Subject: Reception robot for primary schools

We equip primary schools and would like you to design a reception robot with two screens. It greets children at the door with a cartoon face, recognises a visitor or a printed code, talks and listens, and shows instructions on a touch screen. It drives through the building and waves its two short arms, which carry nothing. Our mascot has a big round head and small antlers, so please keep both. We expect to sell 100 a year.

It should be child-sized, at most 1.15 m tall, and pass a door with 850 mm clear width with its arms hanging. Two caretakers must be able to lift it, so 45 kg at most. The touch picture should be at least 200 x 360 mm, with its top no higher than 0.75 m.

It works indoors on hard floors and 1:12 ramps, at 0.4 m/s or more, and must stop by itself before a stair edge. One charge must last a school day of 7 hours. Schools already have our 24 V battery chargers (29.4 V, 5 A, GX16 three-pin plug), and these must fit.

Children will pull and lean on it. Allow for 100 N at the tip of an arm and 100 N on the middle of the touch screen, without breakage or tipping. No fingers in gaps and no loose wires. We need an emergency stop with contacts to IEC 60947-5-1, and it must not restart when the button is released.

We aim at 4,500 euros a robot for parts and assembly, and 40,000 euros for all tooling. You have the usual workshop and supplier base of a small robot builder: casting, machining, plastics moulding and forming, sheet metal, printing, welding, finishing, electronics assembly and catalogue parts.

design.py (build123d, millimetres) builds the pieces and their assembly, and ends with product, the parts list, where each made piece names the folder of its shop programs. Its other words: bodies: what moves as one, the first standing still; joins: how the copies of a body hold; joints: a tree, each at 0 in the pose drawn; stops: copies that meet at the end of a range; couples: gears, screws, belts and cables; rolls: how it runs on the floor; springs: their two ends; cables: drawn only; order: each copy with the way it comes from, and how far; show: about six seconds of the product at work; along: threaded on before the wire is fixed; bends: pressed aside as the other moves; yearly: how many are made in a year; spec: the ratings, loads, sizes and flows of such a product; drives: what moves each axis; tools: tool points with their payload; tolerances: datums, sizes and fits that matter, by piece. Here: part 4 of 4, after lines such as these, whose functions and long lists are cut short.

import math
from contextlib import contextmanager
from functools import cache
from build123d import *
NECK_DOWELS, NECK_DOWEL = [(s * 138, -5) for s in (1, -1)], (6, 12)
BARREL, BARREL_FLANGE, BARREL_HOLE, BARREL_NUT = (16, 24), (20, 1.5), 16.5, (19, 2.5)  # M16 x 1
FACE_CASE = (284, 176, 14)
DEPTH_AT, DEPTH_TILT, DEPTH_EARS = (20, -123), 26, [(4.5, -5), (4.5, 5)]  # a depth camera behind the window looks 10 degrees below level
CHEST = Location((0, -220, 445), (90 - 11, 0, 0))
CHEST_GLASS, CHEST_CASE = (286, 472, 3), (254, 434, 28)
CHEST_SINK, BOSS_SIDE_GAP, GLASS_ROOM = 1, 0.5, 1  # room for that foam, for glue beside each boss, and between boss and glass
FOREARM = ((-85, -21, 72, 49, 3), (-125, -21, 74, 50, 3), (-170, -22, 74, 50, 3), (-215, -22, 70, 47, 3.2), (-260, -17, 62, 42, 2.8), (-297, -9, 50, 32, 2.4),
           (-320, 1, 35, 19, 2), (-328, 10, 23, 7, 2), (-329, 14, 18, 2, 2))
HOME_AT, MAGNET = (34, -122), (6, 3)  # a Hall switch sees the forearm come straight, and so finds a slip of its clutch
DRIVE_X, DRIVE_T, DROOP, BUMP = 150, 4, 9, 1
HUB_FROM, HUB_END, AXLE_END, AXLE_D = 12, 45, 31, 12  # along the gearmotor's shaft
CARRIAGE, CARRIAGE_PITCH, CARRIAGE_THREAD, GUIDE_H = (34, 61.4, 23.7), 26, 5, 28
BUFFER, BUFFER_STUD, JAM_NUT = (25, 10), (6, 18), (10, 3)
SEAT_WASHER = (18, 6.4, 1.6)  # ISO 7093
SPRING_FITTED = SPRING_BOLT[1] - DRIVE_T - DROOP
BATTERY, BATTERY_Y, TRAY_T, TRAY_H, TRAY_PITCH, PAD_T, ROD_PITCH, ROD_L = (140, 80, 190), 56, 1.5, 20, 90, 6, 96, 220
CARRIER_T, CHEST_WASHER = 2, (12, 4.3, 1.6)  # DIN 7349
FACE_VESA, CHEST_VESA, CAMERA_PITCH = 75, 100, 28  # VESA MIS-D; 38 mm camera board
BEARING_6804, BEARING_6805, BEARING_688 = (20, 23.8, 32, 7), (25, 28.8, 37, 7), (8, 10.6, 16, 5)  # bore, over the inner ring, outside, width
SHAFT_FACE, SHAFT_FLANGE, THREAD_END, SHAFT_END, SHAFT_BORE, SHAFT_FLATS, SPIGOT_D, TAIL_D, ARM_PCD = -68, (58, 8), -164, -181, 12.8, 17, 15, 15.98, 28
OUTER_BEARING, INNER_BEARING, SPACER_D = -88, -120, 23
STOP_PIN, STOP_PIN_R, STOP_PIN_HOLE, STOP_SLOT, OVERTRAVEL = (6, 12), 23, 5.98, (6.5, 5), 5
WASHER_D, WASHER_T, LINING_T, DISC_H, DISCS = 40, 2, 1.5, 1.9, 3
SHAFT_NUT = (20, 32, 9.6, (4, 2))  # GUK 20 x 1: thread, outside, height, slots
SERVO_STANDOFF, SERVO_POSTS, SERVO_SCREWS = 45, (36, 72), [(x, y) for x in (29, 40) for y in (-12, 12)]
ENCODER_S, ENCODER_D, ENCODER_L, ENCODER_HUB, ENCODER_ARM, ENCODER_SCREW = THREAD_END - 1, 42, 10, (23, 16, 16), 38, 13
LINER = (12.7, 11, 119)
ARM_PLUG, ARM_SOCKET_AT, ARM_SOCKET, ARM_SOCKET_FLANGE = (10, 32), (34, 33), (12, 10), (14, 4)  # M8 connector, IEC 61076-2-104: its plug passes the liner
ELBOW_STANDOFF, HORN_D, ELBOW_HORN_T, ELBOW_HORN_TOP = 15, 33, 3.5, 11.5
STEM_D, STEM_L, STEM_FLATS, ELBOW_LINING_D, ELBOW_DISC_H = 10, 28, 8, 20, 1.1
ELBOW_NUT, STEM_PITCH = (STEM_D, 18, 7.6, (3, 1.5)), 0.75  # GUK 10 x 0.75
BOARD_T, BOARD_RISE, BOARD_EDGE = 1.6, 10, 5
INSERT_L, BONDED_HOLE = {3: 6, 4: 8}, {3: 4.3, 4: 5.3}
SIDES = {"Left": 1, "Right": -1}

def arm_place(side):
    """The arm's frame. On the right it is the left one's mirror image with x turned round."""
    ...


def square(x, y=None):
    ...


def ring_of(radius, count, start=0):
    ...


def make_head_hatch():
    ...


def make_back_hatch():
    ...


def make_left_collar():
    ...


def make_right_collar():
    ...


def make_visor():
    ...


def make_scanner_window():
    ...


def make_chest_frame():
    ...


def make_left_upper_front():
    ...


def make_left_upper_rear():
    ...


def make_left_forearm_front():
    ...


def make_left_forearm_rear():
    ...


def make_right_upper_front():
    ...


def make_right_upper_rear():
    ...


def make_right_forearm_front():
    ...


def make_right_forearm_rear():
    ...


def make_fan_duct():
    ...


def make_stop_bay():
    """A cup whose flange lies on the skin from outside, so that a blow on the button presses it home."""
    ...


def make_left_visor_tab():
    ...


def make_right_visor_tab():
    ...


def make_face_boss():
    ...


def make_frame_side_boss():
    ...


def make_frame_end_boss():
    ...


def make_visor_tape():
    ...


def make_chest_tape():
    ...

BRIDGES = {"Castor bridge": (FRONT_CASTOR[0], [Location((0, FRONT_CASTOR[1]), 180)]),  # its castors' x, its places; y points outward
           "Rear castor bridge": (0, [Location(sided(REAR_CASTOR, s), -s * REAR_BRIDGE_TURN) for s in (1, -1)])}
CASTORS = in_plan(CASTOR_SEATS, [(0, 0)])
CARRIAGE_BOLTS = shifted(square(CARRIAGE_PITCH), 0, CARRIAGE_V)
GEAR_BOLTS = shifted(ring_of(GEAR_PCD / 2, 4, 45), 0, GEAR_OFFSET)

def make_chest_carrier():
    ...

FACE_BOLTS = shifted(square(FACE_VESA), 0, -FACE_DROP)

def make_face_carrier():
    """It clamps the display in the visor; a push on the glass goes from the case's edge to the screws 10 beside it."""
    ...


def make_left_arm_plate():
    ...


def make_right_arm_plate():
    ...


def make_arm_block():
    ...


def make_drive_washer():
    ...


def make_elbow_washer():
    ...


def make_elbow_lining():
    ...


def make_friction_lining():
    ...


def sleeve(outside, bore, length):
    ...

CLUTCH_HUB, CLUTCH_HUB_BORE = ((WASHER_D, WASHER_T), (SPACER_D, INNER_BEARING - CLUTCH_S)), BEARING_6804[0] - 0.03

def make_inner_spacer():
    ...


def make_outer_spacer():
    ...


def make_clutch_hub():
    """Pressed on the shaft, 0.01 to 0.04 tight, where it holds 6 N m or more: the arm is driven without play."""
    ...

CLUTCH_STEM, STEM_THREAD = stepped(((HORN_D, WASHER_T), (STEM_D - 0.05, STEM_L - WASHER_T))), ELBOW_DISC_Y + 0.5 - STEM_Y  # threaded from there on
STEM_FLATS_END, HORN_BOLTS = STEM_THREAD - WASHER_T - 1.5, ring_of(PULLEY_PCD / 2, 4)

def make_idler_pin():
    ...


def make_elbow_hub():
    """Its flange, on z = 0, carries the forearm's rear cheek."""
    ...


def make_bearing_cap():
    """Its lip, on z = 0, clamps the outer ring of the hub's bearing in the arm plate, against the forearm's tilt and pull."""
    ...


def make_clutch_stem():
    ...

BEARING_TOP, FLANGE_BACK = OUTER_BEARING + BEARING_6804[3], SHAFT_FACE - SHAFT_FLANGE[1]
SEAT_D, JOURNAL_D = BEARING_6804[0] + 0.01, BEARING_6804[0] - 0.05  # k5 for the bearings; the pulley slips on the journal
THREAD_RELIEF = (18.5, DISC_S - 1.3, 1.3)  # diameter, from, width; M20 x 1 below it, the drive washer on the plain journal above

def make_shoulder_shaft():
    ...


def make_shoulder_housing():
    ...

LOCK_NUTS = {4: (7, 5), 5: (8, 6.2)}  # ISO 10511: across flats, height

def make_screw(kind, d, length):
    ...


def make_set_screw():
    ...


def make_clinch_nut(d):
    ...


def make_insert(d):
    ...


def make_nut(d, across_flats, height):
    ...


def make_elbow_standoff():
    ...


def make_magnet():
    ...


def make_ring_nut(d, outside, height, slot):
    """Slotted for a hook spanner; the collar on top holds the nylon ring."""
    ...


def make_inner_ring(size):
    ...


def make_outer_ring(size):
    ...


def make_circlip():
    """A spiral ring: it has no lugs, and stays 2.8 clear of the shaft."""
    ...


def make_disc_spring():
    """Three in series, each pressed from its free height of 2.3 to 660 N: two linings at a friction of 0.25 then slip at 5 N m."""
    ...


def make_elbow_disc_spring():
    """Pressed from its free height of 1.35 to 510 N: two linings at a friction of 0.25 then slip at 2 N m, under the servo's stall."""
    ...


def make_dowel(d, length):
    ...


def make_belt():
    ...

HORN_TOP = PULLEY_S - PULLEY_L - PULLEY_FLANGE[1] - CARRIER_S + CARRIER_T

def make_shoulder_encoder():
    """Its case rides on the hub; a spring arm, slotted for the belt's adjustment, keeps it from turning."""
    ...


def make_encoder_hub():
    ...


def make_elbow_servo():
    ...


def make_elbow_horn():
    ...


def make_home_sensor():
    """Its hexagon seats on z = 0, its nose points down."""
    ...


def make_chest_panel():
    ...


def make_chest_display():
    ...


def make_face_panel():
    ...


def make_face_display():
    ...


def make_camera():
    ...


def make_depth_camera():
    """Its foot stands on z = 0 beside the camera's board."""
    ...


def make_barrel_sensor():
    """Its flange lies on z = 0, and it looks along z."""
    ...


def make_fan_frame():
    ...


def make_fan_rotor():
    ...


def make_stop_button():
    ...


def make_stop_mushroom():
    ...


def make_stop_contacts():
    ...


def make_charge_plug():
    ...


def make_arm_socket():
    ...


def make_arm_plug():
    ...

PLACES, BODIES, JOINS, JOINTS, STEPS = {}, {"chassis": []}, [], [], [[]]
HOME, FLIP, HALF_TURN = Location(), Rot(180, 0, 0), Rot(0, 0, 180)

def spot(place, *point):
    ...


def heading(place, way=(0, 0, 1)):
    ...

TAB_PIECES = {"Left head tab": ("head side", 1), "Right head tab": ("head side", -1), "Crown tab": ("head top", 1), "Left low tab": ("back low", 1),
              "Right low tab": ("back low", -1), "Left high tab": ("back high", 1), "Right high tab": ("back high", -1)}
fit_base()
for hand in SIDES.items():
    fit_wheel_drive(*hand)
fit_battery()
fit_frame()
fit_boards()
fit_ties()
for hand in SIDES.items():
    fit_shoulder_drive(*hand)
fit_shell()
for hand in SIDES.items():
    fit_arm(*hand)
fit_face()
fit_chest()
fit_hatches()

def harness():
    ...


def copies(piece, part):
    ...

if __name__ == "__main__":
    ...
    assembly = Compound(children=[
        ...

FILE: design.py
        *copies("Stop bay", make_stop_bay()),  # Stop bay
        *copies("Stop button", make_stop_button()),  # Stop button
        *copies("Stop mushroom", make_stop_mushroom()),  # Stop mushroom
        *copies("Stop nut", sleeve(29, 22, 6)),  # Stop nut
        *copies("Stop contacts", make_stop_contacts()),  # Stop contacts
        *copies("Rear cliff sensor", make_barrel_sensor()),  # Rear cliff sensor
        *copies("Sonar sensor", make_barrel_sensor()),  # Sonar sensor
        *copies("Barrel nut", make_nut(BARREL[0], *BARREL_NUT)),  # Barrel nut
        *copies("Left collar", make_left_collar()),  # Left collar
        *copies("Shoulder housing", make_shoulder_housing()),  # Shoulder housing
        *copies("Shoulder bearing outer", make_outer_ring(BEARING_6804)),  # Shoulder bearing outer
        *copies("Shoulder bearing inner", make_inner_ring(BEARING_6804)),  # Shoulder bearing inner
        *copies("Outer spacer", make_outer_spacer()),  # Outer spacer
        *copies("Inner spacer", make_inner_spacer()),  # Inner spacer
        *copies("Circlip", make_circlip()),  # Circlip
        *copies("Shoulder shaft", make_shoulder_shaft()),  # Shoulder shaft
        *copies("Stop pin", make_dowel(*STOP_PIN)),  # Stop pin
        *copies("Clutch hub", make_clutch_hub()),  # Clutch hub
        *copies("Drive washer", make_drive_washer()),  # Drive washer
        *copies("Friction lining", make_friction_lining()),  # Friction lining
        *copies("Disc spring", make_disc_spring()),  # Disc spring
        *copies("Shaft nut", make_ring_nut(*SHAFT_NUT)),  # Shaft nut
        *copies("Shaft liner", sleeve(*LINER)),  # Shaft liner
        *copies("Shoulder encoder", make_shoulder_encoder()),  # Shoulder encoder
        *copies("Encoder hub", make_encoder_hub()),  # Encoder hub
        *copies("Arm socket", make_arm_socket()),  # Arm socket
        *copies("Arm socket nut", make_nut(ARM_SOCKET[0], 15, 2.5)),  # Arm socket nut
        *copies("Arm plug", make_arm_plug()),  # Arm plug
        *copies("Arm block", make_arm_block()),  # Arm block
        *copies("Left arm plate", make_left_arm_plate()),  # Left arm plate
        *copies("Right arm plate", make_right_arm_plate()),  # Right arm plate
        *copies("Hub bearing outer", make_outer_ring(BEARING_6805)),  # Hub bearing outer
        *copies("Hub bearing inner", make_inner_ring(BEARING_6805)),  # Hub bearing inner
        *copies("Bearing cap", make_bearing_cap()),  # Bearing cap
        *copies("Elbow hub", make_elbow_hub()),  # Elbow hub
        *copies("Elbow standoff", make_elbow_standoff()),  # Elbow standoff
        *copies("Elbow servo", make_elbow_servo()),  # Elbow servo
        *copies("Elbow horn", make_elbow_horn()),  # Elbow horn
        *copies("Clutch stem", make_clutch_stem()),  # Clutch stem
        *copies("Elbow lining", make_elbow_lining()),  # Elbow lining
        *copies("Elbow washer", make_elbow_washer()),  # Elbow washer
        *copies("Elbow disc spring", make_elbow_disc_spring()),  # Elbow disc spring
        *copies("Elbow nut", make_ring_nut(*ELBOW_NUT)),  # Elbow nut
        *copies("Home sensor", make_home_sensor()),  # Home sensor
        *copies("Magnet", make_magnet()),  # Magnet
        *copies("Left upper front", make_left_upper_front()),  # Left upper front
        *copies("Elbow bearing outer", make_outer_ring(BEARING_688)),  # Elbow bearing outer
        *copies("Elbow bearing inner", make_inner_ring(BEARING_688)),  # Elbow bearing inner
        *copies("Left upper rear", make_left_upper_rear()),  # Left upper rear
        *copies("Idler pin", make_idler_pin()),  # Idler pin
        *copies("Left forearm rear", make_left_forearm_rear()),  # Left forearm rear
        *copies("Left forearm front", make_left_forearm_front()),  # Left forearm front
        *copies("Belt", make_belt()),  # Belt
        *copies("Right collar", make_right_collar()),  # Right collar
        *copies("Right upper front", make_right_upper_front()),  # Right upper front
        *copies("Right upper rear", make_right_upper_rear()),  # Right upper rear
        *copies("Right forearm rear", make_right_forearm_rear()),  # Right forearm rear
        *copies("Right forearm front", make_right_forearm_front()),  # Right forearm front
        *copies("Face display", make_face_display()),  # Face display
        *copies("Face panel", make_face_panel()),  # Face panel
        *copies("Face carrier", make_face_carrier()),  # Face carrier
        *copies("Camera", make_camera()),  # Camera
        *copies("Depth camera", make_depth_camera()),  # Depth camera
        *copies("Visor", make_visor()),  # Visor
        *copies("Scanner window", make_scanner_window()),  # Scanner window
        *copies("Visor tape", make_visor_tape()),  # Visor tape
        *copies("Left visor tab", make_left_visor_tab()),  # Left visor tab
        *copies("Right visor tab", make_right_visor_tab()),  # Right visor tab
        *copies("Face boss", make_face_boss()),  # Face boss
        *copies("Chest frame", make_chest_frame()),  # Chest frame
        *copies("Chest tape", make_chest_tape()),  # Chest tape
        *copies("Frame side boss", make_frame_side_boss()),  # Frame side boss
        *copies("Frame end boss", make_frame_end_boss()),  # Frame end boss
        *copies("Chest display", make_chest_display()),  # Chest display
        *copies("Chest panel", make_chest_panel()),  # Chest panel
        *copies("Chest carrier", make_chest_carrier()),  # Chest carrier
        *copies("Head hatch", make_head_hatch()),  # Head hatch
        *copies("Back hatch", make_back_hatch()),  # Back hatch
        *copies("Fan duct", make_fan_duct()),  # Fan duct
        *copies("Fan frame", make_fan_frame()),  # Fan frame
        *copies("Fan rotor", make_fan_rotor()),  # Fan rotor
        *copies("Charge plug", make_charge_plug()),  # Charge plug
        *copies("Set screw M3x4", make_set_screw()),  # Set screw M3x4
        *copies("Button screw M3x5", make_screw("Button", 3, 5)),  # Button screw M3x5
        *copies("Button screw M3x6", make_screw("Button", 3, 6)),  # Button screw M3x6
        *copies("Button screw M3x8", make_screw("Button", 3, 8)),  # Button screw M3x8
        *copies("Button screw M4x8", make_screw("Button", 4, 8)),  # Button screw M4x8
        *copies("Button screw M4x10", make_screw("Button", 4, 10)),  # Button screw M4x10
        *copies("Button screw M4x30", make_screw("Button", 4, 30)),  # Button screw M4x30
        *copies("Button screw M5x12", make_screw("Button", 5, 12)),  # Button screw M5x12
        *copies("Button screw M5x16", make_screw("Button", 5, 16)),  # Button screw M5x16
        *copies("Button screw M5x25", make_screw("Button", 5, 25)),  # Button screw M5x25
        *copies("Button screw M6x10", make_screw("Button", 6, 10)),  # Button screw M6x10
        *copies("Cap screw M2x6", make_screw("Cap", 2, 6)),  # Cap screw M2x6
        *copies("Cap screw M3x8", make_screw("Cap", 3, 8)),  # Cap screw M3x8
        *copies("Cap screw M3x10", make_screw("Cap", 3, 10)),  # Cap screw M3x10
        *copies("Cap screw M3x12", make_screw("Cap", 3, 12)),  # Cap screw M3x12
        *copies("Cap screw M3x16", make_screw("Cap", 3, 16)),  # Cap screw M3x16
        *copies("Cap screw M3x50", make_screw("Cap", 3, 50)),  # Cap screw M3x50
        *copies("Cap screw M4x8", make_screw("Cap", 4, 8)),  # Cap screw M4x8
        *copies("Cap screw M4x10", make_screw("Cap", 4, 10)),  # Cap screw M4x10
        *copies("Cap screw M4x12", make_screw("Cap", 4, 12)),  # Cap screw M4x12
        *copies("Cap screw M4x16", make_screw("Cap", 4, 16)),  # Cap screw M4x16

        *copies("Cap screw M4x20", make_screw("Cap", 4, 20)),  # Cap screw M4x20
        *copies("Cap screw M4x50", make_screw("Cap", 4, 50)),  # Cap screw M4x50
        *copies("Cap screw M5x10", make_screw("Cap", 5, 10)),  # Cap screw M5x10
        *copies("Cap screw M5x16", make_screw("Cap", 5, 16)),  # Cap screw M5x16
        *copies("Cap screw M5x20", make_screw("Cap", 5, 20)),  # Cap screw M5x20
        *copies("Cap screw M6x12", make_screw("Cap", 6, 12)),  # Cap screw M6x12
        *copies("Clinch nut M3", make_clinch_nut(3)),  # Clinch nut M3
        *copies("Clinch nut M4", make_clinch_nut(4)),  # Clinch nut M4
        *copies("Clinch nut M5", make_clinch_nut(5)),  # Clinch nut M5
        *copies("Clinch nut M6", make_clinch_nut(6)),  # Clinch nut M6
        *copies("Insert M3", make_insert(3)),  # Insert M3
        *copies("Insert M4", make_insert(4)),  # Insert M4
        *copies("Jam nut M6", make_nut(6, *JAM_NUT)),  # Jam nut M6
        *copies("Lock nut M4", make_nut(4, *LOCK_NUTS[4])),  # Lock nut M4
        *copies("Lock nut M5", make_nut(5, *LOCK_NUTS[5])),  # Lock nut M5
        *copies("Washer M4", sleeve(9, 4.3, 0.8)),  # Washer M4
        *copies("Washer M5", sleeve(10, 5.3, 1)),  # Washer M5
        *copies("Seat washer", sleeve(*SEAT_WASHER)),  # Seat washer
        *copies("Large washer", sleeve(*CHEST_WASHER)),  # Large washer
    ])

WHITE, ORANGE, POWDER = "white paint", "#e8642c paint", "dark grey paint"
MADE = [  # material, finish, pieces
    ("PA6", WHITE, ["Body shell", "Head shell"]),
    ("ABS", WHITE, ["Head hatch", "Back hatch"]),
    ("ABS", ORANGE, ["Chest frame"]),
    ("acrylic", "black plastic", ["Visor"]),
    ("acrylic", "#1c2a44 clear", ["Scanner window"]),
    ("resin", WHITE, [f"{hand} {link} {half}" for hand in SIDES for link in ("upper", "forearm") for half in ("front", "rear")]),
    ("resin", ORANGE, [f"{hand} {piece}" for hand in SIDES for piece in ("collar", "antler")]),
    ("ABS", "white plastic", [*TAB_PIECES, "Socket bay", "Frame side boss", "Frame end boss"]),
    ("ABS", "black plastic", ["Left speaker pod", "Right speaker pod", "Speaker box", "Fan duct", "Left visor tab", "Right visor tab", "Face boss"]),
    ("resin", "grey plastic", ["Microphone duct"]),
    ("ABS", "yellow plastic", ["Stop bay"]),
    ("foam", "black foam", ["Visor tape", "Chest tape", "Battery pad", "Microphone gasket"]),
    ("mild steel S235", POWDER, ["Base plate", *BRIDGES, "Shoulder beam", "Post", "Post foot", "Deck rail", "Display bracket", "Battery tray", "Battery strap", "Rear plate"]),
    ("mild steel S235", "zinc steel", ["Servo carrier"]),
    ("stainless steel 304", "stainless steel", ["Drive washer", "Elbow washer"]),
    ("steel C45", "steel", ["Clutch hub"]),
    ("spring steel", "steel", ["Spring"]),
    ("stainless steel 303", "stainless steel", ["Shoulder shaft", "Inner spacer", "Outer spacer", "Clutch stem", "Idler pin"]),
    ("aluminium 5052-H32", "aluminium", ["Drive tower", "Motor plate", "Deck", "Chest carrier", "Face carrier"]),
    ("aluminium 6061-T6", "aluminium", ["Shoulder housing", "Arm block", "Left arm plate", "Right arm plate", "Bearing cap", "Elbow hub", "Pulley"]),
    ("phenolic laminate", "brown plastic", ["Friction lining", "Elbow lining"]),
    ("FR4", "green plastic", ["Power board", "Wheel driver", "Motion board", "Amplifier", "Microphone board"]),
]
COARSE = {2: 0.4, 3: 0.5, 4: 0.7, 5: 0.8, 6: 1}
STANDARDS = {"Cap screw": "ISO4762 {}", "Button screw": "ISO7380 {}", "Set screw": "ISO4026 {}", "Clinch nut": "CLINCH {}", "Lock nut": "ISO10511 {}", "Jam nut": "ISO4035 {}",
             "Washer": "ISO7089 {}"}


def threads(d, start, end, points=((0, 0),), pitch=None, male=False):
    return [{"male": male, "d": d, "pitch": pitch or COARSE[d], "from": [x, y, start], "to": [x, y, end]} for x, y in points]


def bought(name, *parts):
    """parts: (piece, material, finish, grams[, threads])"""
    return {piece: dict(zip(("bought", "material", "finish", "grams", "threads"), (name, *facts))) for piece, *facts in parts}


PIECES = {
    **{piece: {"folder": piece.lower().replace(" ", "_"), "material": material, "finish": finish} for material, finish, pieces in MADE for piece in pieces},
    **{piece: {"bought": name.format(piece.split()[-1])} for kind, name in STANDARDS.items() for piece in PLACES if piece.startswith(kind + " M")},
    **{f"Insert M{d}": {"bought": f"INSERT M{d}x{length}"} for d, length in INSERT_L.items()},
    **{f"{joint} bearing {ring}": {"bought": f"BEARING {size}"} for joint, size in (("Shoulder", 6804), ("Hub", 6805), ("Elbow", 688)) for ring in ("inner", "outer")},
    "Board standoff": {"bought": f"STANDOFF M3x{BOARD_RISE}"},
    "Battery rod": {"bought": f"ROD M5x{ROD_L}"},
    "Main switch": {"bought": "SWITCH rocker"},
    "Magnet": {"bought": "MAGNET {}x{}".format(*MAGNET)},
    "Neck dowel": {"bought": "ISO2338 {}x{}".format(*NECK_DOWEL)},
    **bought("steel blind rivet nut M5 x 13 for a 4 mm wall", ("Rivet nut", "steel", "zinc steel", 2.2, threads(5, -6, -12))),
    **bought("dowel pin ISO 8734 A, 6 m6 x 12, hardened", ("Stop pin", "bearing steel 100Cr6", "steel", 2.6)),
    **bought("two-turn spiral retaining ring without lugs for a 32 bore, 2.5 x 1.2, a circlip for the groove 33.7 x 1.3", ("Circlip", "spring steel", "blackened steel", 2.3)),
    **bought("disc spring 40 x 20.4 x 1 (DIN 2093 series C), pressed to 660 N", ("Disc spring", "spring steel", "blackened steel", 7.3)),
    **bought("self-locking ring nut GUK 20 x 1 with nylon insert, 32 x 9.6", ("Shaft nut", "steel", "zinc steel", 26, threads(SHAFT_NUT[0], 0, SHAFT_NUT[2], pitch=1))),
    **bought("shoulder screw 8 x 50, M6, ISO 7379, 12.9", ("Spring bolt", "steel", "blackened steel", 27, threads(6, -2.6, -11, male=True))),
    **bought("large washer ISO 7093 for M6, 18 x 1.6", ("Seat washer", "steel", "zinc steel", 2.8)),
    **bought("profile rail and carriage 15, standard, 80 long, 11.4 kN, with retained balls", ("Guide rail", "bearing steel", "ground steel", 116),
             ("Guide carriage", "bearing steel", "ground steel", 180, threads(4, -GUIDE_H, CARRIAGE_THREAD - GUIDE_H, CARRIAGE_BOLTS))),
    **bought("rubber foot with stud 25 x 10, M6 x 18, 28 kg", ("Buffer", "rubber", "black rubber", 4), ("Buffer stud", "steel", "zinc steel", 9.9, threads(6, 0, BUFFER_STUD[1], male=True))),
    **bought("parallel key DIN6885 A 4 x 4 x 16", ("Wheel key", "steel", "steel", 1.9)),
    **bought("heavy washer DIN 7349 for M5, 15 x 2", ("Wheel washer", "steel", "zinc steel", 2.4)),
    **bought("hexagon standoff M4 x 45, female-female, 7 across flats, brass", ("Servo standoff", "brass", "brass", 12, threads(4, 0, SERVO_STANDOFF))),
    **bought("male-female hexagon standoff M3 x 15 + 6, 5.5 across flats, brass",
             ("Elbow standoff", "brass", "brass", 3.2, threads(3, 0, -6, male=True) + threads(3, ELBOW_STANDOFF, ELBOW_STANDOFF - 6))),
    **bought("disc spring DIN 2093 B, 20 x 10.2 x 0.8, 748 N", ("Elbow disc spring", "spring steel", "blackened steel", 1.5)),
    **bought("self-locking ring nut GUK 10 x 0.75 with nylon insert, 18 x 7.6", ("Elbow nut", "steel", "zinc steel", 7, threads(STEM_D, 0, ELBOW_NUT[2], pitch=STEM_PITCH))),
    **bought("heavy washer DIN 7349 for M4, 12 x 1.6", ("Large washer", "steel", "zinc steel", 1.2)),
    **bought("nylon tube 12.7 x 11, 119 long", ("Shaft liner", "PA6", "white plastic", 4.3)),
    **bought("M8 panel socket with nut and leads, 8-way, keyed, 30 V 1.5 A",
             ("Arm socket", "brass", "chrome", 8, threads(ARM_SOCKET[0], 0, -ARM_SOCKET[1], pitch=1, male=True) + threads(8, ARM_SOCKET_FLANGE[1], ARM_SOCKET_FLANGE[1] - 7, pitch=1)),
             ("Arm socket nut", "brass", "chrome", 1.6, threads(ARM_SOCKET[0], 0, 2.5, pitch=1))),
    **bought("M8 cable plug, 10 across, moulded on its lead, 8-way, keyed, 30 V 1.5 A",
             ("Arm plug", "PA6", "black plastic", 6, threads(8, ARM_SOCKET_FLANGE[1], ARM_SOCKET_FLANGE[1] - 6, pitch=1, male=True))),
    **bought("open cable grommet 48 x 40 x 32 for a 3 mm panel, rubber", ("Grommet", "rubber", "black rubber", 5)),
    **bought("self-adhesive tie mount 10 x 10 with a 2.5 mm cable tie", ("Tie mount", "PA6", "white plastic", 0.6)),
    **bought("timing belt round-tooth 5 mm, 9 wide, endless, 300 long, 60 teeth", ("Belt", "rubber", "black rubber", 10)),
    **bought("swivel castor, top plate 60 x 60, 50 x 20 rubber, 40 kg", ("Castor plate", "steel", "zinc steel", 86), ("Castor fork", "steel", "zinc steel", 93),
             ("Castor wheel", "PP", "black rubber", 33)),
    **bought("drive wheel 150 x 40, aluminium centre, polyurethane tread, 12 mm keyed bore", ("Wheel rim", "aluminium", "aluminium", 455), ("Tyre", "polyurethane", "black rubber", 295)),
    **bought("brushless DC gear motor 24 V 60 W 3.8 A, 50:1, 80 mm flange, Hall sensors, open-collector encoder and spring-applied brake 0.05 N m, 24 V 0.2 A",
             ("Gearmotor", "aluminium", "black paint", 2020, threads(5, 0, -12, GEAR_BOLTS)), ("Gearmotor shaft", "steel", "steel", 75, threads(5, AXLE_END, AXLE_END - 13))),
    **bought("RS-485 bus servo 24 V 1.5 A, 62 x 34 x 47, steel gears 230:1, 8 N m stall, 12-bit magnetic encoder, for a 7-cell supply",
             ("Shoulder servo", "aluminium", "black paint", 200, threads(3, 0, -7, SERVO_SCREWS)),
             ("Shoulder horn", "steel", "steel", 30, threads(3, HORN_TOP, 0.5, HORN_BOLTS))),
    **bought("RS-485 bus servo 24 V 0.8 A, 40 x 20 x 37, steel gears 345:1, 3 N m stall, 12-bit magnetic encoder, for a 7-cell supply", ("Elbow servo", "aluminium", "black paint", 68),
             ("Elbow horn", "steel", "steel", 10, threads(3, ELBOW_HORN_TOP, ELBOW_HORN_TOP - ELBOW_HORN_T, HORN_BOLTS))),
    **bought("through-bore absolute magnetic encoder 42 x 16, bore 16, with spring arm, 12-bit PWM, 5 V 20 mA", ("Shoulder encoder", "aluminium", "black paint", 28),
             ("Encoder hub", "aluminium", "aluminium", 12, [{"male": False, "d": 3, "pitch": COARSE[3], "from": [0, -ENCODER_HUB[0] / 2, ENCODER_SCREW], "to": [0, -ENCODER_HUB[1] / 2, ENCODER_SCREW]}])),
    **bought("Hall sensor in an M6 x 18 barrel, open collector, 5 V 10 mA", ("Home sensor", "brass", "brass", 4, threads(6, 0, -9, male=True))),
    **bought("open-frame touch display 18.5 inch, 12 V 18 W, VESA 100", ("Chest display", "steel", "black plastic", 2000, threads(4, -CHEST_CASE[2], 10 - CHEST_CASE[2], square(CHEST_VESA))),
             ("Chest panel", "glass", "#c4ecd6 plastic", 470)),
    **bought("open-frame display 11.6 inch, 12 V 6 W, VESA 75", ("Face display", "steel", "black plastic", 520, threads(4, -FACE_CASE[2], 8 - FACE_CASE[2], FACE_BOLTS)),
             ("Face panel", "glass", "#383c42 plastic", 180)),
    **bought("USB camera module 38 x 38, M12 lens, 1280 x 720, 5 V 1 W", ("Camera", "FR4", "black plastic", 18, threads(2, 0, 5.6, square(CAMERA_PITCH)))),
    **bought("USB time-of-flight depth camera module on an angled foot, 70 x 90 degrees, 0.1 to 4 m, laser class 1, 5 V 1.5 W",
             ("Depth camera", "PC", "black plastic", 8, threads(2, 0, 6, DEPTH_EARS))),
    **bought("quad-core single-board computer with heat sink, two video outputs, six USB ports, Wi-Fi, 12 V 12 W", ("Computer", "FR4", "dark grey plastic", 210)),
    **bought("lithium-ion battery pack 24 V 20 Ah with protection board and thermistor", ("Battery", "ABS", "blue plastic", 3600)),
    **bought("infrared time-of-flight cliff sensor with a narrow slanted beam, 250 readings a second, switching output, 5 V 70 mA", ("Cliff sensor", "ABS", "black plastic", 6)),
    **bought("infrared time-of-flight cliff sensor in an M16 x 1 barrel, narrow beam, 250 readings a second, switching output, 5 V 70 mA",
             ("Rear cliff sensor", "ABS", "black plastic", 7, threads(BARREL[0], 0, -BARREL[1], pitch=1, male=True))),
    **bought("ultrasonic range sensor in an M16 x 1 barrel, 60 degree cone, 2 m, pulse output, 5 V 15 mA",
             ("Sonar sensor", "ABS", "white plastic", 7, threads(BARREL[0], 0, -BARREL[1], pitch=1, male=True))),
    **bought("hex lock nut M16x1, 19 across flats, 2.5 high", ("Barrel nut", "brass", "chrome", 2.3, threads(BARREL[0], 0, BARREL_NUT[1], pitch=1))),
    **bought("360 degree lidar range sensor 38 x 33, 12 m, laser class 1, UART, 5 V 0.2 A", ("Lidar", "PC", "black plastic", 45)),
    **bought("loudspeaker 2.5 inch with gasket, 66 mm square frame, 4 ohm 5 W", ("Speaker", "steel", "black paint", 138)),
    **bought("axial fan 60 x 60 x 15 with a two-pin socket on its frame, 12 V 1.5 W, 28 m3/h", ("Fan frame", "PBT-GF30", "black plastic", 24), ("Fan rotor", "PBT-GF30", "dark grey plastic", 17)),
    **bought("emergency stop push button for a 22 mm hole, twist to release, two NC contacts, 24 V 3 A", ("Stop button", "PA6", "black plastic", 14, threads(22, -13, -0.5, pitch=1.5, male=True)),
             ("Stop mushroom", "PA6", "red plastic", 14), ("Stop nut", "PA6", "grey plastic", 4, threads(22, 0, 6, pitch=1.5)), ("Stop contacts", "PA6", "grey plastic", 28)),
    **bought("sealed push button with nut for a 12 mm hole, momentary, 24 V 3 A", ("Reset button", "stainless steel 304", "stainless steel", 6, threads(12, 0, -12, pitch=0.75, male=True)),
             ("Reset nut", "brass", "chrome", 1.1, threads(12, 0, 3, pitch=0.75))),
    **bought("GX16-3 panel socket with nut, 125 V 7 A", ("Charge socket", "zinc", "chrome", 9, threads(16, 0, 11.5, pitch=1, male=True)),
             ("Socket nut", "zinc", "chrome", 1.5, threads(16, 0, 2, pitch=1))),
    **bought("GX aviation plug GX16-3 on the lead of a 29.4 V 5 A charger", ("Charge plug", "zinc", "chrome", 18, threads(16, 4.5, 11.5, pitch=1))),
}
PIECES["Circlip"]["flexible"] = True
PIECES["Button screw M4x10"]["finish"] = "zinc steel"  # the hatches' screws are bright
PIECES["Shoulder shaft"]["threads"] = threads(20, THREAD_END, THREAD_RELIEF[1], pitch=1, male=True) + threads(4, SHAFT_FACE, FLANGE_BACK, ring_of(ARM_PCD / 2, 4, 45))
PIECES["Clutch stem"]["threads"] = threads(STEM_D, STEM_L, STEM_THREAD, pitch=STEM_PITCH, male=True)
HANDS = [(hand.lower(), k) for k, hand in enumerate(SIDES, 1)]
FLIPPER_TIPS = {hand: spot(arm_place(side), side * sum(FOREARM[-1][1:3]) / 2, 0, FOREARM[-1][0]) for hand, side in SIDES.items()}
# Wheels give 2 N m an ampere: the gearhead bears 4 steadily, and the drivers limit at 5.6 A. The clutches limit the peaks of shoulder and elbow
DRIVES = (("wheel", "Gearmotor", "Gearmotor shaft", 4, 11, 360), ("shoulder", "Shoulder servo", "Shoulder horn", 3, 5, 60), ("elbow", "Elbow servo", "Elbow horn", 1, 2, 60))

product = {
    "name": "Educational reception robot with two displays",
    "yearly": 100,
    "pieces": PIECES,
    "tolerances": {"Shoulder shaft": {"features": [{"at": [SEAT_D / 2, 0, INNER_BEARING], "size": "h5"}]},
                   "Clutch hub": {"features": [{"at": [CLUTCH_HUB_BORE / 2, 0, WASHER_T], "size": "H7"}]}},
    "bodies": BODIES,
    "joins": JOINS,
    "joints": JOINTS,
    "stops": [{"joint": f"{hand} suspension", "at": end, "between": pair}
              for hand, k in HANDS for end, pair in ((-DROOP, [f"Spring bolt-{2 * k}", f"Drive tower-{k}"]), (BUMP, [f"Motor plate-{k}", f"Buffer-{k}"]))],
    "bends": [[f"Buffer-{k}", f"Motor plate-{k}"] for _, k in HANDS],
    "springs": [{"copy": f"Spring-{k + 1}", "from": [f"{HANDS[k // 2][0]} suspension", spot(place)], "to": ["chassis", spot(place, 0, 0, SPRING_FITTED)]}
                for k, place in enumerate(PLACES["Spring"])],
    "couples": [{"follows": f"{hand} pulley", "drive": f"{hand} shoulder", "between": [f"Pulley-{2 * k}", f"Pulley-{2 * k - 1}"], "belt": f"Belt-{k}"} for hand, k in HANDS],
    "drives": [{"joint": f"{hand} {joint}", "by": [f"{fixed}-{k}", f"{moving}-{k}"], "rated": rated, "peak": peak, "speed": speed, "brake": joint == "wheel"}
               for hand, k in HANDS for joint, fixed, moving, rated, peak, speed in DRIVES],
    "tools": [{"on": f"{hand} forearm front-1", "at": tip, "payload_kg": 0} for hand, tip in FLIPPER_TIPS.items()],  # the flippers only gesture
    "rolls": {"along": [0, -1, 0], "wheels": [[f"{hand} wheel", f"Tyre-{k}"] for hand, k in HANDS] + [[f"castor {k + 1}", f"Castor wheel-{k + 1}"] for k in range(len(CASTORS))]},
    # Rails, all from the power board:
    #   24 V, 20 A: battery pack, 20 A fuse; its minus is bonded to the frame. The charge socket feeds it with 29.4 V, 5 A through a 7 A fuse and two diodes.
    #   24 V, 3 A switched: a 5 A fuse, then the main switch, feeds both converters and the stop circuit.
    #   24 V, 9 A drives (16.2 A peak): two relays in series to two wheel drivers (2 A each, limited at 5.6 A), two brakes (0.2 A each) and, over the
    #     motion board and a 3 A fuse for each arm, four servos (4.6 A).
    #   12 V, 3.2 A: converter (5 A) to computer, chest display, face display and fan.
    #   5 V, 2.5 A: converter (3 A) to amplifier and motion board, which feeds encoders, lidars, sonars, cliff and home sensors. The wheel drivers feed the Hall sensors.
    # Stop: each of the button's two contacts lies behind a 1 A fuse and drops one relay; each relay has a transistor of its own. The second contact also cuts
    # the brakes, which fall in 15 ms through a suppressor diode and hold the robot on a slope of 1:6, while the drivers short the windings, which stops the rotors.
    # Twisting the button free starts nothing. The reset button charges the drives through 10 ohm; the motion board, which reads both relays' contacts, then lets
    # them close, and the second holds itself.
    # Each gearmotor has a phase cable and a Hall cable to its wheel driver, a brake cable to the power board and an encoder cable to the motion board. Each
    # arm's RS-485 cable runs from the motion board over the shoulder servo to the arm's socket, as does the home sensor's lead; from the plug both go on
    # through the hollow shaft. Shoulder encoders, three lidars, three sonars and five cliff sensors each have a lead to the motion board, which stops the wheels
    # before an obstacle or an edge. It also stops them at a touch: at a jolt of its accelerometer, or when the encoders lag the drivers' duty by more than
    # the slope asks. The depth camera sees what stands above the lidars' plane ahead, and tells a ramp from a wall. The computer reaches touch glass, both
    # cameras, microphones and motion board by USB, the displays by video leads and the amplifier by a line lead.
    "cables": harness(),
    "order": STEPS[0],
    "show": [
        {"move": {"roll": 300}, "seconds": 1},
        {"move": {"right shoulder": 100, "left shoulder": 60}, "seconds": 1.7},
        {"move": {"right elbow": 45, "left elbow": 30}, "seconds": 0.8},
        {"move": {"right elbow": 0, "left elbow": 0}, "seconds": 0.8},
        {"move": {"right shoulder": 0, "left shoulder": 0, "roll": 0}, "seconds": 1.7},
    ],
    "spec": {"grams": 36000, "volts": 24, "watts": 60, "run_hours": 7,
             "loads": [{"on": "Left forearm front-1", "newtons": 100, "way": [0, -1, 0], "at": FLIPPER_TIPS["Left"]},
                       {"on": "Chest display-1", "newtons": 100, "way": heading(CHEST * FLIP), "at": spot(CHEST, 0, 0, -CHEST_SINK)}]},
}
